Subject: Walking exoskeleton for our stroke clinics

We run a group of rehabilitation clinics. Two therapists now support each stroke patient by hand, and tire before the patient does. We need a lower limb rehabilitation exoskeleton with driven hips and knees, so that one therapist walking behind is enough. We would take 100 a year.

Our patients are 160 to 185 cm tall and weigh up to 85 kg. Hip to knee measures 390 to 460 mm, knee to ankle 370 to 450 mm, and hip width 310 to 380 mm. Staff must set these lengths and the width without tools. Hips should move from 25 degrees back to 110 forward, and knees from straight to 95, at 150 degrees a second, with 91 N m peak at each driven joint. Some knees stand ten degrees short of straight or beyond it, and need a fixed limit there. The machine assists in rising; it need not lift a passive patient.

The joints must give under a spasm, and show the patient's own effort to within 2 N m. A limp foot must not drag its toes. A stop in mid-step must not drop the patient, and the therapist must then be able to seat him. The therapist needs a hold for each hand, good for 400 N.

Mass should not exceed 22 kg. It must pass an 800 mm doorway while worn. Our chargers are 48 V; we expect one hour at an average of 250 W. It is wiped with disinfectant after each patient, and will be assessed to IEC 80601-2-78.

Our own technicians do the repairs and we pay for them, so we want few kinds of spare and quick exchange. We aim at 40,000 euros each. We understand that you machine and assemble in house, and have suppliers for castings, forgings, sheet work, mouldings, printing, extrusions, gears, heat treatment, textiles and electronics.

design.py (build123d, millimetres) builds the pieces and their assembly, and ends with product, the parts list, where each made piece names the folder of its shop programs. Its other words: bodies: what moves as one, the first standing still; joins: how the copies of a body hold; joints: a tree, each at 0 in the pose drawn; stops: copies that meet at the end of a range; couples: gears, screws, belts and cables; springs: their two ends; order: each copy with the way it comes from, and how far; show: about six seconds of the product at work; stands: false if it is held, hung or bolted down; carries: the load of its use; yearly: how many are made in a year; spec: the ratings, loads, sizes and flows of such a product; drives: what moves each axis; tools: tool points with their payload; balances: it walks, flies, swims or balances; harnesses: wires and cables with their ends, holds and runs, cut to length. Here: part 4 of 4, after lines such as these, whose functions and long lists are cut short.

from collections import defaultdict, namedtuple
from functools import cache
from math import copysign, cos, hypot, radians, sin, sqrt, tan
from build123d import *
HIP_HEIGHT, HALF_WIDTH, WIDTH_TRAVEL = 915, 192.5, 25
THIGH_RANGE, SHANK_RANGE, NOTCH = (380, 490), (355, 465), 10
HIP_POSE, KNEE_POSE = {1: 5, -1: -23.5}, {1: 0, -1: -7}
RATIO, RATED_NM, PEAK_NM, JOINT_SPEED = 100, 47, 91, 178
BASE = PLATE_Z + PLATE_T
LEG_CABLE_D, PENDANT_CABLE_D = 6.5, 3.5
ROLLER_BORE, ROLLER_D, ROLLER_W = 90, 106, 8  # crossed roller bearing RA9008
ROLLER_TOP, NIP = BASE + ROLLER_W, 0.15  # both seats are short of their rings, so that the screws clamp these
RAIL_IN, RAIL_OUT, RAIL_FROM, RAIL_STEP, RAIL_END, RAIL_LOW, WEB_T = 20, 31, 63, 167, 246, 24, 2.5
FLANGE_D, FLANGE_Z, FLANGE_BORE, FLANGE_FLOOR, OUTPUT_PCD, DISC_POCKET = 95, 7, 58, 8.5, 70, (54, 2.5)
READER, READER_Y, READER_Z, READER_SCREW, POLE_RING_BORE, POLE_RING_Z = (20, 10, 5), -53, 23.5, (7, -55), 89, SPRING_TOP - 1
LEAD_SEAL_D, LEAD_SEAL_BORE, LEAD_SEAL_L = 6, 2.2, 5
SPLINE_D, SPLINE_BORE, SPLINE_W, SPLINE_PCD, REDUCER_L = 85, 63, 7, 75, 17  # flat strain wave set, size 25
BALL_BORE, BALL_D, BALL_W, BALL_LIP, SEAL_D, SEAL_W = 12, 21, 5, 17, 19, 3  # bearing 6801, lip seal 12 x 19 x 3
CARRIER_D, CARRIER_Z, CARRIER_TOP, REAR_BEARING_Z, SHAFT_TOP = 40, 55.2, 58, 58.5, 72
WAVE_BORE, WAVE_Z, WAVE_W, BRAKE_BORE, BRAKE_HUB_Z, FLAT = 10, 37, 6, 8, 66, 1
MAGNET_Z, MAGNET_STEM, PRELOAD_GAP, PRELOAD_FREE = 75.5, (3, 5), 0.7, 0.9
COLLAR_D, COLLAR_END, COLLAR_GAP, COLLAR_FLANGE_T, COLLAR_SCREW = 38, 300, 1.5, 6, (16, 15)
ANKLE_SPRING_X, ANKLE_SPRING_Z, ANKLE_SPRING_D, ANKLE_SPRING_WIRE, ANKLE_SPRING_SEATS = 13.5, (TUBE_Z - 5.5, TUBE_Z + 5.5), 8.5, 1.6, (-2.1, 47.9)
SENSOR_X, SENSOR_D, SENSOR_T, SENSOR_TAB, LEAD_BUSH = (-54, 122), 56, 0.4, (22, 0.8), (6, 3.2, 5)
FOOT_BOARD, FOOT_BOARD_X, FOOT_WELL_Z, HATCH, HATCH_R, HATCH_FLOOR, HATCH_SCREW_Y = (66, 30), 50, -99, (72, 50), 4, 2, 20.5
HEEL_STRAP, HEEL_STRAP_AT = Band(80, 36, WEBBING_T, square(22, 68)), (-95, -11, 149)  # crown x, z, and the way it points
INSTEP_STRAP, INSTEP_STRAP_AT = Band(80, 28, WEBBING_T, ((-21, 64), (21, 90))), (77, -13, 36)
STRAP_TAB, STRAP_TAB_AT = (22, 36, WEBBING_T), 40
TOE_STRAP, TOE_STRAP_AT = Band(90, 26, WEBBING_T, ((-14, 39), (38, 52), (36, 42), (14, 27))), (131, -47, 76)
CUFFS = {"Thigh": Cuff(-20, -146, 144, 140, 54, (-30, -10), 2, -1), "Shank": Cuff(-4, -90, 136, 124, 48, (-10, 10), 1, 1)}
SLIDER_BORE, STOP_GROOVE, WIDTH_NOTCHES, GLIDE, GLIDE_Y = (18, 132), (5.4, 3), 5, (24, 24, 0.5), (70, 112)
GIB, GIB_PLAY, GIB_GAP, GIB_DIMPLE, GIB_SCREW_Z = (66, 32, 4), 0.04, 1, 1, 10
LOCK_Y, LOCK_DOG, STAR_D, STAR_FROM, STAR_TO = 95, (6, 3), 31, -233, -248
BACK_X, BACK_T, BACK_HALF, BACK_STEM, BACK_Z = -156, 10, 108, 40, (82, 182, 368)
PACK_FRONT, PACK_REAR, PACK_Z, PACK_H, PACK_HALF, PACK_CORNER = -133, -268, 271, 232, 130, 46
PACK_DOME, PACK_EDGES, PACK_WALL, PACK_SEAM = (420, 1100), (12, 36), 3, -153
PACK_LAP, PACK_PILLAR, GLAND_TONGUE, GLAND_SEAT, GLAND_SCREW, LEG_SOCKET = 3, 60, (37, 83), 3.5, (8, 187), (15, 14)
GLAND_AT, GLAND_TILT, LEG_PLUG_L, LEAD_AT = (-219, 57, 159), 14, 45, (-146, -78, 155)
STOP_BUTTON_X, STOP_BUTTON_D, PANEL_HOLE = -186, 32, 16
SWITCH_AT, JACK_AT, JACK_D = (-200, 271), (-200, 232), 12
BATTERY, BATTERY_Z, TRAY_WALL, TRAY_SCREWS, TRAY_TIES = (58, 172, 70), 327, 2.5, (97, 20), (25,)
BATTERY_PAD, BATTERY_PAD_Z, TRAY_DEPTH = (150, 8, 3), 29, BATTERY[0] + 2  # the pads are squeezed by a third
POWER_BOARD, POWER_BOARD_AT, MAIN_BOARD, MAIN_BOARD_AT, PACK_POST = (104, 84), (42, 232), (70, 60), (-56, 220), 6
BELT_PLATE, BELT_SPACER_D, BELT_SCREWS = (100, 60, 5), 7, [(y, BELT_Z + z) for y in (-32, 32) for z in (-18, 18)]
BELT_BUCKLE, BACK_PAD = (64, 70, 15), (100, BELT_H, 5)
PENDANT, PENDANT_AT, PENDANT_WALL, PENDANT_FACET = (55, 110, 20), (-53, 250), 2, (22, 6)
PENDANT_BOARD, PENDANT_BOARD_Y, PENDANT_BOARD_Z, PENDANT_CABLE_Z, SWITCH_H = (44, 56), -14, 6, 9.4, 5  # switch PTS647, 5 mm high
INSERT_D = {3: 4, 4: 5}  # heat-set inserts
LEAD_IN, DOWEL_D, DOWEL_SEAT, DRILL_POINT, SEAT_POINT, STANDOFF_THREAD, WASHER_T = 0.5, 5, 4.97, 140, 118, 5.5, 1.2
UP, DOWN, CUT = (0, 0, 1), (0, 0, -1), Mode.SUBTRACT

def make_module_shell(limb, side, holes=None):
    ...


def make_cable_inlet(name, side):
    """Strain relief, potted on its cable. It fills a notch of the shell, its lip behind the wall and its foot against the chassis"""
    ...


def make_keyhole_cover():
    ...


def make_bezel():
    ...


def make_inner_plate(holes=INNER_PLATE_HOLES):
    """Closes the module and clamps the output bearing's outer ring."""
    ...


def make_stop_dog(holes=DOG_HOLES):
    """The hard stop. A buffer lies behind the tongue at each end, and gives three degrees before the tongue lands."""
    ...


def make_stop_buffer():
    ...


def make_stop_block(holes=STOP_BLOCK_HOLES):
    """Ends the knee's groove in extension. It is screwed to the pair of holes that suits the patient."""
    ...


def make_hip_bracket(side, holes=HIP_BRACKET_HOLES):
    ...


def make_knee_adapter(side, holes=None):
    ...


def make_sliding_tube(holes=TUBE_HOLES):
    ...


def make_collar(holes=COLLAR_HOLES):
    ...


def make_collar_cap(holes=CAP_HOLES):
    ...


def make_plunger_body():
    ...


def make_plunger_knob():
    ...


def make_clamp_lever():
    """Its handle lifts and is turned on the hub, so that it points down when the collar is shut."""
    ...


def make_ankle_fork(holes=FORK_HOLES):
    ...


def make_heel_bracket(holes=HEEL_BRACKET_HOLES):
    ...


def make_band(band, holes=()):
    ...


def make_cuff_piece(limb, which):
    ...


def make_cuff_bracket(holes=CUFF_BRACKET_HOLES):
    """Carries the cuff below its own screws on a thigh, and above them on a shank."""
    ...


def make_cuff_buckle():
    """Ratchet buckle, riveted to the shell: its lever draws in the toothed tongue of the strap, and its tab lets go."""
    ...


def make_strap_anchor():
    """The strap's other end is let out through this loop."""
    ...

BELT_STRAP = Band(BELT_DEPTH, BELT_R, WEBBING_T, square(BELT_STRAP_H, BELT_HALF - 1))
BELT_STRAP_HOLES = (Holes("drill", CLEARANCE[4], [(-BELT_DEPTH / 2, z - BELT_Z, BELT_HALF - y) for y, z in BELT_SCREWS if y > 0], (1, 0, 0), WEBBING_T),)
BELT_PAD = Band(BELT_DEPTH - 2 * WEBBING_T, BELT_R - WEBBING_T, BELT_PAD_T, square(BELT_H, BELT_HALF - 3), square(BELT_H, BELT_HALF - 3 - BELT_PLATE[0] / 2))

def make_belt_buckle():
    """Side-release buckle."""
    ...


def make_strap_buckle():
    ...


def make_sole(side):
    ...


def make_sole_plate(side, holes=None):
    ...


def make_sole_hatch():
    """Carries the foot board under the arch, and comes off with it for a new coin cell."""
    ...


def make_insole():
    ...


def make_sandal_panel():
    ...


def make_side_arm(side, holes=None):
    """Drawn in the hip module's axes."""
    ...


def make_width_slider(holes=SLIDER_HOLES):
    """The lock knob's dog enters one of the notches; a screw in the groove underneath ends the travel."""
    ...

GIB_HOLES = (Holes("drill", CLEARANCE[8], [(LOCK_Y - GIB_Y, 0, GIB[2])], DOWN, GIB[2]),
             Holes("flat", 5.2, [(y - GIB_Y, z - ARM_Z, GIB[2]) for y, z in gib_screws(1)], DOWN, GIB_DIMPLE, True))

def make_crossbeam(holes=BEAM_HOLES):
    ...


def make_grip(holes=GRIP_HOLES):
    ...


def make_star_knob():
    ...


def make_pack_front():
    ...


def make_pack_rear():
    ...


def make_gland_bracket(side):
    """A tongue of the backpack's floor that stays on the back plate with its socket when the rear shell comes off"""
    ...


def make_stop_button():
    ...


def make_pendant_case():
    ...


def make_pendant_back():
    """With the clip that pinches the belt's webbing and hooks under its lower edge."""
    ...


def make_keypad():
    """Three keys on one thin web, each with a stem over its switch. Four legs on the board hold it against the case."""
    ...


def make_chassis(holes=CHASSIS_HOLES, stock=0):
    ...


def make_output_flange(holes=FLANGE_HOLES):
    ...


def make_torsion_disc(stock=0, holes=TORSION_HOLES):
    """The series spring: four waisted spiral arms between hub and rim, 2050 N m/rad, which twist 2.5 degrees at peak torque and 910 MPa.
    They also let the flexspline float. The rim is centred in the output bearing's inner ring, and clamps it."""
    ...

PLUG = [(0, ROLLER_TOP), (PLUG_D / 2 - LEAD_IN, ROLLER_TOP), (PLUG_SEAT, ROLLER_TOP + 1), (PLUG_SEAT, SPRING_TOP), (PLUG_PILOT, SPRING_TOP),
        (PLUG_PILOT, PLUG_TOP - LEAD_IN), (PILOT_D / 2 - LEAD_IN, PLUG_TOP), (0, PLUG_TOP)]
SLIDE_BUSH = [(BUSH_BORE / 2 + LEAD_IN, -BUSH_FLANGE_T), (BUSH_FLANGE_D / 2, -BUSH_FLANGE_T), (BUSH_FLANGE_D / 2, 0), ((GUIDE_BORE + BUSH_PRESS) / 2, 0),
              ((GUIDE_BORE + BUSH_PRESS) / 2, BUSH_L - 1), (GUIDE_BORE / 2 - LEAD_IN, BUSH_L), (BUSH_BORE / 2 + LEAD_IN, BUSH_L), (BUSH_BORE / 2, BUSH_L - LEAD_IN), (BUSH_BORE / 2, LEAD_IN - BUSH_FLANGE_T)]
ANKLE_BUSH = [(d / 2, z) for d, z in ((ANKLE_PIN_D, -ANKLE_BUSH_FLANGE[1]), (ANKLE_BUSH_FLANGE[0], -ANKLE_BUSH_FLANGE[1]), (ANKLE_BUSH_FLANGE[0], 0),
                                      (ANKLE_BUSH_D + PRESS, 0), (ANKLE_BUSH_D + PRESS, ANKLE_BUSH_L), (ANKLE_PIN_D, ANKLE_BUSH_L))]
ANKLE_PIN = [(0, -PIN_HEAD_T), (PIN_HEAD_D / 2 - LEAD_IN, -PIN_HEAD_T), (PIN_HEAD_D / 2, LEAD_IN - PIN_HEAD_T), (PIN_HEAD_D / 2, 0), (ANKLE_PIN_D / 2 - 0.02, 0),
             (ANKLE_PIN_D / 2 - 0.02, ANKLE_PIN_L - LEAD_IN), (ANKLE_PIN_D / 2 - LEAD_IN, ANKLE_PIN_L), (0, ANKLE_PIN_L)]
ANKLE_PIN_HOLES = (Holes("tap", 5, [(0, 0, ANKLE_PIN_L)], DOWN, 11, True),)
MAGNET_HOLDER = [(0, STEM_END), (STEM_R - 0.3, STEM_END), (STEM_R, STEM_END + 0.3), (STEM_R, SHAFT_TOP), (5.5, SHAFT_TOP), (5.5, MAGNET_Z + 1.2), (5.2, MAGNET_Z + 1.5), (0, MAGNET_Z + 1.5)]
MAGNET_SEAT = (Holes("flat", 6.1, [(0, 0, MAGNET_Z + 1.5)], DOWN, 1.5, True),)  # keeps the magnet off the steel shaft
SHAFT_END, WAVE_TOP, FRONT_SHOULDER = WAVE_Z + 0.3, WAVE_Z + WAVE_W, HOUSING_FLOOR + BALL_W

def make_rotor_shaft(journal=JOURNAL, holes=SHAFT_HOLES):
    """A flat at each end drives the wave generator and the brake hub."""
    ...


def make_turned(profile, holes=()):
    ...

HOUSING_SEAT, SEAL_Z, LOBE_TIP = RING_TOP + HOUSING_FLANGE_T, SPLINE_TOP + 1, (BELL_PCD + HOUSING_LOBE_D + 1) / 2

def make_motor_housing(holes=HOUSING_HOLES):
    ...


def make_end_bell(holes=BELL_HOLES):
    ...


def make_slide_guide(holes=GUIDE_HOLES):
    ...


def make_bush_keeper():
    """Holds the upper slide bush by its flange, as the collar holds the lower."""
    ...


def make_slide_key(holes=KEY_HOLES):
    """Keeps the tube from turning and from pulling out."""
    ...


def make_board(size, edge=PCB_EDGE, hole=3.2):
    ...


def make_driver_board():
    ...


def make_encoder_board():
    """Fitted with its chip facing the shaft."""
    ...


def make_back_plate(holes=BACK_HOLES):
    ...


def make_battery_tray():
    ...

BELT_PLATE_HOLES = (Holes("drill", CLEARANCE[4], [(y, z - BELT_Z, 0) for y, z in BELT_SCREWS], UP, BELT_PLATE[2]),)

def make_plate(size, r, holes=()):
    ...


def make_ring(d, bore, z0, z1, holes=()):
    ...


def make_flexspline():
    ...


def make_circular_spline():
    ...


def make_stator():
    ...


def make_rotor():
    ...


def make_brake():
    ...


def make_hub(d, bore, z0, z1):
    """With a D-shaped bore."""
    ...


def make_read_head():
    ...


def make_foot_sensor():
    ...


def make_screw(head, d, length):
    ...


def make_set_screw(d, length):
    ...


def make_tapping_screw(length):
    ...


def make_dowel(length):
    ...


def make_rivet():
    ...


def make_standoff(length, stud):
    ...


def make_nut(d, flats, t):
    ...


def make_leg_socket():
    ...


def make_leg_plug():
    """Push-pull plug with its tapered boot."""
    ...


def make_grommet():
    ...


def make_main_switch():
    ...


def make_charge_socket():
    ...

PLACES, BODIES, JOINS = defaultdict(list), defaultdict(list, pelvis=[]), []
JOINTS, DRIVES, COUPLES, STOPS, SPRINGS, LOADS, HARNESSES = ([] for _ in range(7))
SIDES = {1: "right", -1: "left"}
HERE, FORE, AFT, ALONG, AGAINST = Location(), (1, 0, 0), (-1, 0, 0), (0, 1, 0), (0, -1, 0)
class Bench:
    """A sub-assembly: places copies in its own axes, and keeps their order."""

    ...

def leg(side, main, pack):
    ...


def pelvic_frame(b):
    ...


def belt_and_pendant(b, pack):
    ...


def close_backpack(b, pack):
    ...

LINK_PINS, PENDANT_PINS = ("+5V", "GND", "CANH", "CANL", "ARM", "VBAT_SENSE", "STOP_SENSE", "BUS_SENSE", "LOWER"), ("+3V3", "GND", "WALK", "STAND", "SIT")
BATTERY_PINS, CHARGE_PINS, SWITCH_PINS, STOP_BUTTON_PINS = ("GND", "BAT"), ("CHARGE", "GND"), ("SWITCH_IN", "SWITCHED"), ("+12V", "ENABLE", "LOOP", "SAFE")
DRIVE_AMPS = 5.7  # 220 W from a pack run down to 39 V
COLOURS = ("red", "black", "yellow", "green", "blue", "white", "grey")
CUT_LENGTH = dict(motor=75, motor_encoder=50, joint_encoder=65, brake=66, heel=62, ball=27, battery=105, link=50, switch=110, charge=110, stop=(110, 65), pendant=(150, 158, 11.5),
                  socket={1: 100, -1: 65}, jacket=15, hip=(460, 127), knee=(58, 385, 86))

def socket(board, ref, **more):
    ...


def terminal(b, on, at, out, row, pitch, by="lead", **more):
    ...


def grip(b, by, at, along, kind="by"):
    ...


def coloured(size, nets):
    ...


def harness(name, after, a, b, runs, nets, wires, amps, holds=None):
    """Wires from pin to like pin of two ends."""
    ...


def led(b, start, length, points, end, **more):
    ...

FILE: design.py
def pack_wiring(b, pendant, pack):
    power, after = pack["power"], pack["last"]
    harness("battery lead", after, terminal(b, pack["battery"], (BACK_X - BATTERY[0], 54, BATTERY_Z - 10), AFT, AGAINST, 5), socket(power, "J1"),
            [led(b, "a", CUT_LENGTH["battery"], [(-234, 54, 295), (-212, 54, 268)], "b")], BATTERY_PINS, ("AWG14 black silicone", "AWG14 red silicone"), 4 * DRIVE_AMPS)
    harness("controller link", after, socket(power, "J7"), socket(pack["main"], "J1"), [led(b, "a", CUT_LENGTH["link"], [(-188, -15, 220)], "b")],
            LINK_PINS, coloured("AWG26 {}", LINK_PINS), 0.2)
    for name, piece, deep, ref, nets, size, amps in (("switch", "Main switch", 24, "J5", SWITCH_PINS, "AWG24 {}", 0.3), ("charge", "Charge socket", 13, "J6", CHARGE_PINS, "AWG20 {}", 3.5)):
        unit = pack[piece]
        harness(f"{name} lead", after, terminal(unit, unit.name, (0, 0, -deep), DOWN, FORE, 4, "solder"), socket(power, ref),
                [led(b, "a", CUT_LENGTH[name], [(-215, 82, unit.point(0, 0, 0)[2] - HIP_HEIGHT)], "b", cover="twisted")], nets, coloured(size, nets), amps)
    unit, bridge = pack["Emergency stop"], (BACK_X - TRAY_DEPTH, -TRAY_TIES[0], BATTERY_Z - BATTERY[2] / 2 - TRAY_WALL - 7.8)
    harness("stop button lead", after, terminal(unit, unit.name, (0, 0, -28), DOWN, FORE, 3, "solder"), socket(power, "J4"),
            [led(b, "a", CUT_LENGTH["stop"][0], [(-205, -70, 262)], "tie"), ["tie", CUT_LENGTH["stop"][1], "b"]], STOP_BUTTON_PINS,
            [f"AWG24 {colour}" for colour in ("red", "brown", "white", "orange")], (0.01, 0.01, 1.8, 1.8), {"tie": grip(b, "Battery tray-1", bridge, ALONG, "tie")})
    inside, loop, case = CUT_LENGTH["pendant"]
    HARNESSES.append({
        "name": "pendant cable", "after": "@pendant",
        "ends": {"a": socket(pack["main"], "J2", fitted_in_place=True), "b": socket(pack["pendant"], "J1", fitted_in_place=True, after=pack["keys"])},
        "holds": {"grommet": grip(b, pack["grommet"], Vector(LEAD_AT) + (0, 0, PACK_WALL / 2), UP),
                  "boss": grip(pendant, pack["case"], (0, -PENDANT[1] / 2 - 1, PENDANT_CABLE_Z), ALONG)},
        "runs": [led(b, "a", inside, [(-192, -76, 186), (-165, -78, 176)], "grommet"),
                 led(b, "grommet", loop, [(-136, -88, 141), (-111, -112, 141), (-77, -142, 150), (-58, -155, 172)], "boss"), ["boss", case, "b"]],
        "cables": [{"kind": "5x0.08 cable", "d": PENDANT_CABLE_D, "from": "a", "to": "b",
                    "cores": [[net, str(k), str(k), colour, 0.01] for k, (net, colour) in enumerate(zip(PENDANT_PINS, COLOURS), 1)]}]})


MAIN = Bench("exoskeleton", Pos(0, 0, HIP_HEIGHT), "pelvis")
PACK = pelvic_frame(MAIN)
for wearer_side in SIDES:
    leg(wearer_side, MAIN, PACK)
PENDANT_BENCH = belt_and_pendant(MAIN, PACK)
close_backpack(MAIN, PACK)
pack_wiring(MAIN, PENDANT_BENCH, PACK)


def copies(piece, shape):
    return [place * shape for place in PLACES[piece]]


def made(name, material, finish, **more):
    return name, {"folder": name.lower().replace(" ", "_"), "material": material, "finish": finish, **more}


def bought(name, what, finish=None, grams=None, **more):
    return name, {key: value for key, value in {"bought": what, "finish": finish, "grams": grams, **more}.items() if value}


def thread(male, d, pitch, z0, z1):
    return {"male": male, "d": d, "pitch": pitch, "from": [0, 0, z0], "to": [0, 0, z1]}


def stride(right, left, seconds):
    """A pose of the gait from each leg's hip flexion, knee flexion and toe lift."""
    move = {}
    for side, (hip, knee, ankle) in zip(SIDES, (right, left)):
        move.update({f"{SIDES[side]} hip": hip - HIP_POSE[side], f"{SIDES[side]} knee": knee - KNEE_POSE[side], f"{SIDES[side]} ankle": ankle})
    return {"move": move, "seconds": seconds}


def outward(body="pelvis"):
    """The joints, from the pelvis to the feet."""
    return [k for j in JOINTS if j["on"] == body for k in (j, *outward(j["moves"]))]


if __name__ == "__main__":
    assembly = Compound(children=[
        *copies("Crossbeam", make_crossbeam()),  # Crossbeam
        *copies("Width slider", make_width_slider()),  # Width slider
        *copies("Gib", make_plate(GIB, 2, GIB_HOLES)),  # Gib
        *copies("Side arm right", make_side_arm(1)),  # Side arm right
        *copies("Side arm left", make_side_arm(-1)),  # Side arm left
        *copies("Hip bracket right", make_hip_bracket(1)),  # Hip bracket right
        *copies("Hip bracket left", make_hip_bracket(-1)),  # Hip bracket left
        *copies("Grip", make_grip()),  # Grip
        *copies("Back plate", make_back_plate()),  # Back plate
        *copies("Backpack front", make_pack_front()),  # Backpack front
        *copies("Backpack rear", make_pack_rear()),  # Backpack rear
        *copies("Battery tray", make_battery_tray()),  # Battery tray
        *copies("Battery pad", make_plate(BATTERY_PAD, 2)),  # Battery pad
        *copies("Belt strap", make_band(BELT_STRAP, BELT_STRAP_HOLES)),  # Belt strap
        *copies("Belt pad", make_band(BELT_PAD)),  # Belt pad
        *copies("Belt plate", make_plate(BELT_PLATE, 8, BELT_PLATE_HOLES)),  # Belt plate
        *copies("Back pad", make_plate(BACK_PAD, 6)),  # Back pad
        *copies("Pendant case", make_pendant_case()),  # Pendant case
        *copies("Pendant back", make_pendant_back()),  # Pendant back
        *copies("Keypad", make_keypad()),  # Keypad
        *copies("Thigh shell right", make_module_shell("Thigh", 1)),  # Thigh shell right
        *copies("Thigh shell left", make_module_shell("Thigh", -1)),  # Thigh shell left
        *copies("Shank shell right", make_module_shell("Shank", 1)),  # Shank shell right
        *copies("Shank shell left", make_module_shell("Shank", -1)),  # Shank shell left
        *copies("Gland bracket right", make_gland_bracket(1)),  # Gland bracket right

        *copies("Gland bracket left", make_gland_bracket(-1)),  # Gland bracket left
        *copies("Hip inlet right", make_cable_inlet("Hip inlet", 1)),  # Hip inlet right
        *copies("Hip inlet left", make_cable_inlet("Hip inlet", -1)),  # Hip inlet left
        *copies("Thigh outlet right", make_cable_inlet("Thigh outlet", 1)),  # Thigh outlet right
        *copies("Thigh outlet left", make_cable_inlet("Thigh outlet", -1)),  # Thigh outlet left
        *copies("Knee inlet right", make_cable_inlet("Knee inlet", 1)),  # Knee inlet right
        *copies("Knee inlet left", make_cable_inlet("Knee inlet", -1)),  # Knee inlet left
        *copies("Keyhole cover", make_keyhole_cover()),  # Keyhole cover
        *copies("Bezel", make_bezel()),  # Bezel
        *copies("Inner plate", make_inner_plate()),  # Inner plate
        *copies("Chassis", make_chassis()),  # Chassis
        *copies("Output flange", make_output_flange()),  # Output flange
        *copies("Torsion disc", make_torsion_disc()),  # Torsion disc
        *copies("Pilot plug", make_turned(PLUG)),  # Pilot plug
        *copies("Motor housing", make_motor_housing()),  # Motor housing
        *copies("End bell", make_end_bell()),  # End bell
        *copies("Rotor shaft", make_rotor_shaft()),  # Rotor shaft
        *copies("Magnet holder", make_turned(MAGNET_HOLDER, MAGNET_SEAT)),  # Magnet holder
        *copies("Stop dog", make_stop_dog()),  # Stop dog
        *copies("Stop block", make_stop_block()),  # Stop block
        *copies("Stop buffer", make_stop_buffer()),  # Stop buffer
        *copies("Bush keeper", make_bush_keeper()),  # Bush keeper
        *copies("Slide guide", make_slide_guide()),  # Slide guide
        *copies("Slide bush", make_turned(SLIDE_BUSH)),  # Slide bush
        *copies("Slide key", make_slide_key()),  # Slide key
        *copies("Sliding tube", make_sliding_tube()),  # Sliding tube
        *copies("Collar", make_collar()),  # Collar
        *copies("Collar cap", make_collar_cap()),  # Collar cap
        *copies("Knee adapter right", make_knee_adapter(1)),  # Knee adapter right
        *copies("Knee adapter left", make_knee_adapter(-1)),  # Knee adapter left
        *copies("Cuff bracket", make_cuff_bracket()),  # Cuff bracket
        *copies("Thigh cuff shell", make_cuff_piece("Thigh", "shell")),  # Thigh cuff shell
        *copies("Thigh cuff wing", make_cuff_piece("Thigh", "wing")),  # Thigh cuff wing
        *copies("Thigh cuff strap", make_cuff_piece("Thigh", "strap")),  # Thigh cuff strap
        *copies("Thigh cuff pad", make_cuff_piece("Thigh", "pad")),  # Thigh cuff pad
        *copies("Shank cuff shell", make_cuff_piece("Shank", "shell")),  # Shank cuff shell
        *copies("Shank cuff strap", make_cuff_piece("Shank", "strap")),  # Shank cuff strap
        *copies("Shank cuff pad", make_cuff_piece("Shank", "pad")),  # Shank cuff pad
        *copies("Ankle fork", make_ankle_fork()),  # Ankle fork
        *copies("Heel bracket", make_heel_bracket()),  # Heel bracket
        *copies("Ankle pin", make_turned(ANKLE_PIN, ANKLE_PIN_HOLES)),  # Ankle pin
        *copies("Ankle bush", make_turned(ANKLE_BUSH)),  # Ankle bush
        *copies("Ankle spring", make_ring(ANKLE_SPRING_D, ANKLE_SPRING_D - 2 * ANKLE_SPRING_WIRE, 0, ANKLE_SPRING_SEATS[1] - ANKLE_SPRING_SEATS[0])),  # Ankle spring
        *copies("Sole right", make_sole(1)),  # Sole right
        *copies("Sole plate right", make_sole_plate(1)),  # Sole plate right
        *copies("Sole left", make_sole(-1)),  # Sole left
        *copies("Sole plate left", make_sole_plate(-1)),  # Sole plate left
        *copies("Sole hatch", make_sole_hatch()),  # Sole hatch
        *copies("Insole", make_insole()),  # Insole
        *copies("Sandal panel", make_sandal_panel()),  # Sandal panel
        *copies("Toe strap", make_band(TOE_STRAP)),  # Toe strap
        *copies("Instep strap", make_band(INSTEP_STRAP)),  # Instep strap
        *copies("Strap tab", make_plate(STRAP_TAB, 4)),  # Strap tab
        *copies("Heel strap", make_band(HEEL_STRAP)),  # Heel strap
        *copies("Driver board", make_driver_board()),  # Driver board
        *copies("Encoder board", make_encoder_board()),  # Encoder board
        *copies("Power board", make_board(POWER_BOARD)),  # Power board
        *copies("Controller board", make_board(MAIN_BOARD)),  # Controller board
        *copies("Pendant board", make_board(PENDANT_BOARD, 3.5, 2.7)),  # Pendant board
        *copies("Foot board", make_board(FOOT_BOARD, hole=0)),  # Foot board
        *copies("Circular spline", make_circular_spline()),  # Circular spline
        *copies("Flexspline", make_flexspline()),  # Flexspline
        *copies("Wave generator", make_hub(SPLINE_BORE - 2, WAVE_BORE, WAVE_Z, WAVE_TOP)),  # Wave generator
        *copies("Motor stator", make_stator()),  # Motor stator
        *copies("Motor rotor", make_rotor()),  # Motor rotor
        *copies("Brake", make_brake()),  # Brake
        *copies("Brake hub", make_hub(16, BRAKE_BORE, BRAKE_HUB_Z, SHAFT_TOP)),  # Brake hub
        *copies("Output bearing outer ring", make_ring(ROLLER_D, 98.1, BASE, ROLLER_TOP)),  # Output bearing outer ring
        *copies("Output bearing inner ring", make_ring(97.9, ROLLER_BORE, BASE, ROLLER_TOP)),  # Output bearing inner ring
        *copies("Rotor bearing outer ring", make_ring(BALL_D, 15.3, 0, BALL_W)),  # Rotor bearing outer ring
        *copies("Rotor bearing inner ring", make_ring(14.9, BALL_BORE, 0, BALL_W)),  # Rotor bearing inner ring
        *copies("Lip seal", make_ring(SEAL_D, BALL_BORE, SEAL_Z, SEAL_Z + SEAL_W)),  # Lip seal
        *copies("Lead seal", make_ring(LEAD_SEAL_D + 0.2, LEAD_SEAL_BORE, -LEAD_SEAL_L, 0)),  # Lead seal
        *copies("Lead bush", make_ring(*LEAD_BUSH[:2], 0, LEAD_BUSH[2])),  # Lead bush
        *copies("Encoder magnet", make_ring(6, 0, 0, 2.5)),  # Encoder magnet
        *copies("Joint encoder ring", make_ring(FLANGE_D, POLE_RING_BORE, POLE_RING_Z, POLE_RING_Z + 2)),  # Joint encoder ring
        *copies("Joint encoder head", make_read_head()),  # Joint encoder head
        *copies("Wave washer", make_ring(20.6, BALL_LIP, 0, PRELOAD_FREE)),  # Wave washer
        *copies("Shaft washer", make_ring(12, 4.3, 0, 1)),  # Shaft washer
        *copies("Washer M4", make_ring(9, 4.3, 0, 0.8)),  # Washer M4
        *copies("Collar shim", make_ring(10, 5.1, 0, COLLAR_GAP)),  # Collar shim
        *copies("Belt spacer", make_ring(BELT_SPACER_D, 4.3, 0, PACK_FRONT - BACK_X - BACK_T)),  # Belt spacer
        *copies("Plunger body", make_plunger_body()),  # Plunger body
        *copies("Plunger knob", make_plunger_knob()),  # Plunger knob
        *copies("Clamp lever", make_clamp_lever()),  # Clamp lever
        *copies("Star knob", make_star_knob()),  # Star knob
        *copies("Glide pad", make_plate(GLIDE, 2)),  # Glide pad
        *copies("Cuff buckle", make_cuff_buckle()),  # Cuff buckle
        *copies("Strap anchor", make_strap_anchor()),  # Strap anchor
        *copies("Belt buckle", make_belt_buckle()),  # Belt buckle
        *copies("Strap buckle", make_strap_buckle()),  # Strap buckle
        *copies("Battery", make_plate((*BATTERY[1:], BATTERY[0]), 6)),  # Battery
        *copies("Emergency stop", make_stop_button()),  # Emergency stop
        *copies("Main switch", make_main_switch()),  # Main switch
        *copies("Panel nut", make_nut(PANEL_HOLE, 19, 3)),  # Panel nut
        *copies("Charge socket", make_charge_socket()),  # Charge socket
        *copies("Socket nut", make_nut(JACK_D, 15, 3)),  # Socket nut
        *copies("Leg socket", make_leg_socket()),  # Leg socket
        *copies("Leg plug", make_leg_plug()),  # Leg plug
        *copies("Foot force sensor", make_foot_sensor()),  # Foot force sensor
        *copies("Standoff M3x6", make_standoff(6, 6)),  # Standoff M3x6
        *copies("Standoff M3x12", make_standoff(12, 3)),  # Standoff M3x12
        *copies("Standoff M3x18", make_standoff(18, 6)),  # Standoff M3x18
        *copies("Standoff M3x60", make_standoff(60, 6)),  # Standoff M3x60
        *copies("Leg socket nut", make_nut(LEG_SOCKET[0], 17, 2.7)),  # Leg socket nut
        *copies("Grommet", make_grommet()),  # Grommet
        *copies("Insert M3x6", make_ring(INSERT_D[3], 3, -6, 0)),  # Insert M3x6
        *copies("Insert M4x8", make_ring(INSERT_D[4], 4, -8, 0)),  # Insert M4x8
        *copies("Rivet 4x6", make_rivet()),  # Rivet 4x6
        *copies("Dowel 5x16", make_dowel(16)),  # Dowel 5x16
        *copies("Dowel 5x22", make_dowel(22)),  # Dowel 5x22
        *copies("Dowel 5x26", make_dowel(26)),  # Dowel 5x26
        *copies("Ankle washer", make_ring(15, 5.3, 0, WASHER_T)),  # Ankle washer
        *copies("Button screw M3x5", make_screw("button", 3, 5)),  # Button screw M3x5
        *copies("Button screw M3x6", make_screw("button", 3, 6)),  # Button screw M3x6
        *copies("Button screw M3x8", make_screw("button", 3, 8)),  # Button screw M3x8
        *copies("Button screw M4x8", make_screw("button", 4, 8)),  # Button screw M4x8
        *copies("Button screw M4x30", make_screw("button", 4, 30)),  # Button screw M4x30
        *copies("Button screw M5x10", make_screw("button", 5, 10)),  # Button screw M5x10
        *copies("Button screw M5x16", make_screw("button", 5, 16)),  # Button screw M5x16
        *copies("Button screw M5x25", make_screw("button", 5, 25)),  # Button screw M5x25
        *copies("Cap screw M2.5x10", make_screw("cap", 2.5, 10)),  # Cap screw M2.5x10
        *copies("Cap screw M2.5x12", make_screw("cap", 2.5, 12)),  # Cap screw M2.5x12
        *copies("Cap screw M3x8", make_screw("cap", 3, 8)),  # Cap screw M3x8
        *copies("Cap screw M3x10", make_screw("cap", 3, 10)),  # Cap screw M3x10
        *copies("Cap screw M3x12", make_screw("cap", 3, 12)),  # Cap screw M3x12
        *copies("Cap screw M4x10", make_screw("cap", 4, 10)),  # Cap screw M4x10
        *copies("Cap screw M4x12", make_screw("cap", 4, 12)),  # Cap screw M4x12
        *copies("Cap screw M4x16", make_screw("cap", 4, 16)),  # Cap screw M4x16
        *copies("Cap screw M5x8", make_screw("cap", 5, 8)),  # Cap screw M5x8
        *copies("Cap screw M5x16", make_screw("cap", 5, 16)),  # Cap screw M5x16
        *copies("Cap screw M5x20", make_screw("cap", 5, 20)),  # Cap screw M5x20
        *copies("Cap screw M6x16", make_screw("cap", 6, 16)),  # Cap screw M6x16
        *copies("Cap screw M6x30", make_screw("cap", 6, 30)),  # Cap screw M6x30
        *copies("Set screw M5x12", make_set_screw(5, 12)),  # Set screw M5x12
        *copies("Sunk screw M3x16", make_screw("sunk", 3, 16)),  # Sunk screw M3x16
        *copies("Sunk screw M4x10", make_screw("sunk", 4, 10)),  # Sunk screw M4x10
        *copies("Sunk screw M4x16", make_screw("sunk", 4, 16)),  # Sunk screw M4x16
        *copies("Sunk screw M5x12", make_screw("sunk", 5, 12)),  # Sunk screw M5x12
        *copies("Sunk screw M6x12", make_screw("sunk", 6, 12)),  # Sunk screw M6x12
        *copies("Sunk screw M6x16", make_screw("sunk", 6, 16)),  # Sunk screw M6x16
        *copies("Sunk screw M8x25", make_screw("sunk", 8, 25)),  # Sunk screw M8x25
        *copies("Tapping screw 2.2x6.5", make_tapping_screw(6.5)),  # Tapping screw 2.2x6.5
        *copies("Tapping screw 2.2x9.5", make_tapping_screw(9.5)),  # Tapping screw 2.2x9.5
    ])

ALU_6061, ALU_7075 = "aluminium 6061-T6", "aluminium 7075-T6"
BLACK, GREY, SILVER = "#262628 anodised", "#4a4b4f anodised", "anodised aluminium"
SHELL, CLOTH, PADDING = "#252527 plastic", "#2c2c30 fabric", "#1d1d1f fabric"
GAIT = [(24, 4, 4), (10, 22, 10), (-16, 6, 12), (-14, 42, -12), (18, 64, 0), (34, 34, 6)]  # heel strike, stance, heel off, toe off, swing, reach
product = {
    "name": "Lower limb rehabilitation exoskeleton",
    "yearly": 100,
    "pieces": dict([
        made("Crossbeam", "aluminium 6063-T6", GREY),
        made("Width slider", ALU_7075, GREY),
        made("Gib", ALU_7075, "aluminium"),
        made("Side arm right", ALU_6061, GREY),
        made("Side arm left", ALU_6061, GREY),
        made("Hip bracket right", ALU_7075, BLACK),
        made("Hip bracket left", ALU_7075, BLACK),
        made("Grip", ALU_6061, "#232325 paint"),
        made("Back plate", ALU_7075, BLACK),
        made("Backpack front", "PC-ABS V0", SHELL),
        made("Backpack rear", "PC-ABS V0", SHELL),
        made("Battery tray", "PA12", SHELL),
        made("Battery pad", "foam", PADDING),
        made("Belt strap", "fabric", CLOTH),
        made("Belt pad", "foam", PADDING),
        made("Belt plate", ALU_6061, BLACK),
        made("Back pad", "foam", PADDING),
        made("Pendant case", "PA12", "#4a4b4e plastic"),
        made("Pendant back", "PA12", "#4a4b4e plastic"),
        made("Keypad", "silicone", "#303033 rubber"),
        made("Thigh shell right", "PC-ABS V0", SHELL),
        made("Thigh shell left", "PC-ABS V0", SHELL),
        made("Shank shell right", "PC-ABS V0", SHELL),
        made("Shank shell left", "PC-ABS V0", SHELL),
        made("Gland bracket right", "PA12", SHELL),
        made("Gland bracket left", "PA12", SHELL),
        made("Hip inlet right", "PA12", SHELL),
        made("Hip inlet left", "PA12", SHELL),
        made("Thigh outlet right", "PA12", SHELL),
        made("Thigh outlet left", "PA12", SHELL),
        made("Knee inlet right", "PA12", SHELL),
        made("Knee inlet left", "PA12", SHELL),
        made("Keyhole cover", "aluminium 5052-H32", SILVER),
        made("Bezel", ALU_6061, SILVER),
        made("Inner plate", ALU_6061, BLACK),
        made("Chassis", ALU_7075, SILVER),
        made("Output flange", ALU_7075, SILVER),
        made("Torsion disc", "alloy steel 42CrMo4", "blackened steel"),
        made("Pilot plug", ALU_7075, "aluminium"),
        made("Motor housing", ALU_6061, SILVER),
        made("End bell", ALU_6061, SILVER),
        made("Rotor shaft", "alloy steel 42CrMo4", "blackened steel"),
        made("Magnet holder", ALU_6061, "aluminium"),
        made("Stop dog", ALU_7075, "aluminium"),
        made("Stop block", ALU_7075, "aluminium"),
        made("Stop buffer", "rubber NBR", "black rubber"),  # 90 Shore A
        made("Bush keeper", "aluminium 5052-H32", "aluminium"),
        made("Slide guide", ALU_6061, BLACK),
        made("Slide bush", "acetal (POM)", "black plastic"),
        made("Slide key", "stainless steel 303", "stainless steel"),
        made("Sliding tube", ALU_7075, BLACK),
        made("Collar", ALU_6061, BLACK),
        made("Collar cap", ALU_6061, BLACK),
        made("Knee adapter right", ALU_7075, BLACK),
        made("Knee adapter left", ALU_7075, BLACK),
        made("Cuff bracket", ALU_6061, BLACK),
        made("Thigh cuff shell", ALU_7075, BLACK),
        made("Thigh cuff wing", ALU_7075, BLACK),
        made("Thigh cuff strap", "fabric", CLOTH),
        made("Thigh cuff pad", "foam", PADDING),
        made("Shank cuff shell", ALU_7075, BLACK),
        made("Shank cuff strap", "fabric", CLOTH),
        made("Shank cuff pad", "foam", PADDING),
        made("Ankle fork", ALU_7075, BLACK),
        made("Heel bracket", ALU_7075, BLACK),
        made("Ankle pin", "alloy steel 42CrMo4", "blackened steel"),
        made("Ankle spring", "spring steel", "blackened steel"),
        made("Sole right", "rubber", "#29292b rubber"),
        made("Sole plate right", ALU_7075, BLACK),
        made("Sole left", "rubber", "#29292b rubber"),
        made("Sole plate left", ALU_7075, BLACK),
        made("Sole hatch", "PA12", "black plastic"),
        made("Insole", "foam", PADDING),
        made("Sandal panel", "fabric", CLOTH),
        made("Toe strap", "fabric", CLOTH),
        made("Instep strap", "fabric", CLOTH),
        made("Strap tab", "fabric", CLOTH),
        made("Heel strap", "fabric", CLOTH),
        made("Driver board", "FR4", "green plastic"),
        made("Encoder board", "FR4", "black plastic"),
        made("Power board", "FR4", "green plastic"),
        made("Controller board", "FR4", "green plastic"),
        made("Pendant board", "FR4", "green plastic"),
        made("Foot board", "FR4", "green plastic"),
        bought("Circular spline", "flat strain wave reducer set, size 25, 100:1", "steel", 130),
        bought("Flexspline", "flat strain wave reducer set, size 25, 100:1", "steel", 40),
        bought("Wave generator", "flat strain wave reducer set, size 25, 100:1", "steel", 90),
        bought("Motor stator", "frameless brushless motor 85 x 7, 48 V 220 W, 0.66 N m rated, 2 N m peak", "copper", 200),
        bought("Motor rotor", "frameless brushless motor 85 x 7, 48 V 220 W, 0.66 N m rated, 2 N m peak", "steel", 80),
        bought("Brake", "spring-applied brake 56 x 14, 12 V 5 W, 1.3 N m", "zinc steel", 180),
        bought("Brake hub", "spring-applied brake 56 x 14, 12 V 5 W, 1.3 N m", "steel", 10),
        bought("Output bearing outer ring", "crossed roller bearing RA9008UU, 90 x 106 x 8, sealed", "steel", 65),
        bought("Output bearing inner ring", "crossed roller bearing RA9008UU, 90 x 106 x 8, sealed", "steel", 55),
        bought("Rotor bearing outer ring", "BEARING 6801"),
        bought("Rotor bearing inner ring", "BEARING 6801"),
        bought("Lip seal", "shaft lip seal 12 x 19 x 3", "black rubber", 1, material="rubber NBR"),
        bought("Lead seal", "sealing grommet for a 6 mm hole", "black rubber", 0.1, material="rubber NBR"),
        bought("Lead bush", "insulating sleeve 6 x 3.2 x 5, nylon", "black plastic", 0.1),
        bought("Ankle bush", "flanged plain bush 10 x 12 x 9, steel-backed, PTFE-lined", "zinc steel", 3.5),
        bought("Encoder magnet", "MAGNET 6x2.5"),
        bought("Joint encoder ring", "magnetic pole ring 95 x 89 x 2", "blackened steel", 10),
        bought("Joint encoder head", "absolute ring encoder read head, 17 bit, SPI, 3.3 V 0.1 W", "black plastic", 4),
        bought("Wave washer", "wave washer for a 21 mm bearing, 0.2 thick", "blackened steel", 0.2, material="spring steel", flexible=True),
        bought("Shaft washer", "large washer DIN 9021 4.3", "zinc steel", 0.8),
        bought("Washer M4", "ISO7089 M4"),
        bought("Collar shim", "shim ring DIN 988 5 x 10 x 1.5", "blackened steel", 0.7),
        bought("Belt spacer", "spacer sleeve 7 x 4.3 x 13", "aluminium", 0.8),
        bought("Plunger body", "spring indexing plunger M12 x 1.5, 6 mm pin", "blackened steel", 30, threads=[thread(True, 12, 1.5, RAIL_OUT, 19)]),
        bought("Plunger knob", "spring indexing plunger M12 x 1.5, 6 mm pin", "black plastic", 18),
        bought("Clamp lever", "adjustable clamping lever M5 x 16, tall hub", "black plastic", 14, threads=[thread(True, 5, 0.8, 0, -16)]),
        bought("Star knob", "star knob screw M8 x 27 with dog point, 31 mm", "black plastic", 30, threads=[thread(True, 8, 1.25, 27, LOCK_DOG[1])]),
        bought("Glide pad", "self-adhesive PTFE glide pad 24 x 24 x 0.5", "grey plastic", 0.6),
        bought("Cuff buckle", "quick-release ratchet buckle with 20 mm ladder tongue", "#6a6b6e plastic", 14, material="acetal (POM)"),
        bought("Strap anchor", "anchor loop for 50 mm webbing", "#3a3a3c plastic", 7, material="acetal (POM)"),
        bought("Belt buckle", "side-release buckle for 60 mm webbing", "#55565a plastic", 40, material="acetal (POM)"),
        bought("Strap buckle", "ladder buckle", "#3a3a3c plastic", 3, material="acetal (POM)"),
        bought("Battery", "lithium-ion battery pack 13S2P, 48 V 7 Ah, with 30 A protection board and thermistor", "blue plastic", 1400),
        bought("Emergency stop", "emergency stop switch, latching mushroom, 16 mm, 2 NC, 30 V 2 A", "#d0242a plastic", 25, threads=[thread(True, 16, 1, 0, -12)]),
        bought("Main switch", "latching push switch, 16 mm, 60 V 2 A", "black plastic", 15, threads=[thread(True, 16, 1, 0, -12)]),
        bought("Panel nut", "panel nut M16 x 1", "zinc steel", 3, threads=[thread(False, 16, 1, 0, 3)]),
        bought("Charge socket", "round panel socket, 12 mm, 2 poles, 125 V 5 A", "chrome", 8, threads=[thread(True, 12, 1, 0, -8)]),
        bought("Socket nut", "panel nut M12 x 1", "zinc steel", 2, threads=[thread(False, 12, 1, 0, 3)]),
        bought("Leg socket", "push-pull panel socket, 15 mm, 10 poles, 250 V 8 A", "chrome", 14, threads=[thread(True, 15, 1, 0, -9)]),
        bought("Leg plug", "push-pull cable plug with boot, 10 poles, 250 V 8 A", "black plastic", 25),
        bought("Foot force sensor", "force sensing resistor pad 56 x 0.4, 1000 N, 3 V", "black plastic", 1.5),
        bought("Standoff M3x6", "hex spacer M3 x 6, male-female", "brass", 1.3, threads=[thread(True, 3, 0.5, 0, -6), thread(False, 3, 0.5, 6, 6 - STANDOFF_THREAD)]),
        bought("Standoff M3x12", "hex spacer M3 x 12, male-female", "brass", 2.3, threads=[thread(True, 3, 0.5, 0, -3), thread(False, 3, 0.5, 12, 12 - STANDOFF_THREAD)]),
        bought("Standoff M3x18", "hex spacer M3 x 18, male-female", "brass", 3.4, threads=[thread(True, 3, 0.5, 0, -6), thread(False, 3, 0.5, 18, 18 - STANDOFF_THREAD)]),
        bought("Standoff M3x60", "hex spacer M3 x 60, male-female", "brass", 10.5, threads=[thread(True, 3, 0.5, 0, -6), thread(False, 3, 0.5, 60, 60 - STANDOFF_THREAD)]),
        bought("Leg socket nut", "panel nut M15 x 1", "zinc steel", 2, threads=[thread(False, 15, 1, 0, 2.7)]),
        bought("Grommet", "cord grip grommet for a 3.5 mm cable", "black rubber", 0.2, material="rubber EPDM"),
        bought("Insert M3x6", "INSERT M3x6"),
        bought("Insert M4x8", "INSERT M4x8"),
        bought("Rivet 4x6", "RIVET 4x6"),
        bought("Dowel 5x16", "ISO2338 5x16"),
        bought("Dowel 5x22", "ISO2338 5x22"),
        bought("Dowel 5x26", "ISO2338 5x26"),
        bought("Ankle washer", "large washer DIN 9021 5.3", "blackened steel", 1.5),
        bought("Button screw M3x5", "ISO7380 M3x5", "blackened steel"),
        bought("Button screw M3x6", "ISO7380 M3x6", "blackened steel"),
        bought("Button screw M3x8", "ISO7380 M3x8", "blackened steel"),
        bought("Button screw M4x8", "ISO7380 M4x8", "blackened steel"),
        bought("Button screw M4x30", "ISO7380 M4x30", "blackened steel"),
        bought("Button screw M5x10", "ISO7380 M5x10", "blackened steel"),
        bought("Button screw M5x16", "ISO7380 M5x16", "blackened steel"),
        bought("Button screw M5x25", "ISO7380 M5x25", "blackened steel"),
        bought("Cap screw M2.5x10", "ISO4762 M2.5x10", "blackened steel"),
        bought("Cap screw M2.5x12", "ISO4762 M2.5x12", "blackened steel"),
        bought("Cap screw M3x8", "ISO4762 M3x8", "blackened steel"),
        bought("Cap screw M3x10", "ISO4762 M3x10", "blackened steel"),
        bought("Cap screw M3x12", "ISO4762 M3x12", "blackened steel"),
        bought("Cap screw M4x10", "ISO4762 M4x10", "blackened steel"),
        bought("Cap screw M4x12", "ISO4762 M4x12", "blackened steel"),
        bought("Cap screw M4x16", "ISO4762 M4x16", "blackened steel"),
        bought("Cap screw M5x8", "ISO4762 M5x8", "blackened steel"),
        bought("Cap screw M5x16", "ISO4762 M5x16"),
        bought("Cap screw M5x20", "ISO4762 M5x20", "blackened steel"),
        bought("Cap screw M6x16", "ISO4762 M6x16", "blackened steel"),
        bought("Cap screw M6x30", "ISO4762 M6x30", "blackened steel"),
        bought("Set screw M5x12", "ISO4026 M5x12", "blackened steel"),
        bought("Sunk screw M3x16", "ISO10642 M3x16", "blackened steel"),
        bought("Sunk screw M4x10", "ISO10642 M4x10", "blackened steel"),
        bought("Sunk screw M4x16", "ISO10642 M4x16", "blackened steel"),
        bought("Sunk screw M5x12", "ISO10642 M5x12", "blackened steel"),
        bought("Sunk screw M6x12", "ISO10642 M6x12", "blackened steel"),
        bought("Sunk screw M6x16", "ISO10642 M6x16", "blackened steel"),
        bought("Sunk screw M8x25", "ISO10642 M8x25", "blackened steel"),
        bought("Tapping screw 2.2x6.5", "TAPPING 2.2x6.5"),
        bought("Tapping screw 2.2x9.5", "TAPPING 2.2x9.5"),
    ]),
    "bodies": dict(BODIES),
    "joins": JOINS,
    "joints": outward(),
    "stops": STOPS,
    "couples": COUPLES,
    "springs": SPRINGS,
    "drives": DRIVES,
    "tools": LOADS,  # the wearer's thighs, and shanks with feet
    "balances": True,  # it walks, but the wearer and the therapist keep its balance
    "stands": False,  # it is worn: the wearer holds it upright, and it is set to size off the floor
    "carries": [{"on": ["Insole-1", "Insole-2"], "newtons": 850}],
    # BAT    48 V (39 to 54.6) from the battery, 25 A fuse; charge socket (3.5 A, two hours) behind 5 A and a diode; main switch behind 1.5 A
    # +48V   from the power board's MOSFET switch, read back as BUS_SENSE; 12 A slow fuse a leg, whose two drives take 11.4 A at their rating
    #        and 39 V: leg socket, hip cable to the hip driver, knee cable on to the knee driver
    # +12V   2 A converter on the power board; 1 A converter on each driver for its processor and, behind a resettable fuse, for LOOP
    # SAFE   LOOP after the stop button's second contact: gate drivers and the four brakes (0.42 A each). Its first contact opens the MOSFET switch.
    #        Without SAFE hips and knees lock (130 N m), and each motor brakes on its own current, so that a released joint gives way slowly.
    # FREE   the power board's 12 V, while the sit key is held after a stop or on the pack's reserve: lifts all four brakes to seat the wearer
    # +5V    1 A converter on the power board, by the controller link; +3V3 from a regulator on the controller and on each driver
    # Each driver: J3 motor (5.5 A, 11 A peak), J4 motor encoder, J5 joint encoder, J6 brake; CAN to the controller in the leg cables
    # Pendant keys: controller J2 by the pendant cable. Foot sensors: foot board J1 and J2, coin cell, radio to the controller.
    "harnesses": HARNESSES,
    "order": MAIN.steps,  # fixed screws in metal go in with medium threadlocker; round glued seats take retaining compound
    "show": [*[stride(GAIT[k % 6], GAIT[(k + 3) % 6], 0.55) for k in range(10)], stride((85, 95, 5), (-12, 4, 10), 1),
             stride(*[(HIP_POSE[side], KNEE_POSE[side], 0) for side in SIDES], 1.2)],
    "spec": {"grams": 22000, "volts": 48, "watts": 250, "run_hours": 1, "size": [None, None, 1300],
             "loads": [{"on": f"Grip-{k}", "newtons": 400, "way": list(AFT)} for k in (1, 2)] + [{"joint": d["joint"], "newton_metres": PEAK_NM} for d in DRIVES]
             + [{"on": f"Cuff bracket-{k}", "newtons": round(-1000 * PEAK_NM / CUFFS["Thigh"].y), "way": list(AFT)} for k in (1, 3)]
             + [{"on": f"Ankle fork-{k}", "newtons": round(1000 * PEAK_NM / SHANK_RANGE[0]), "way": list(AFT)} for k in (1, 2)]},
}
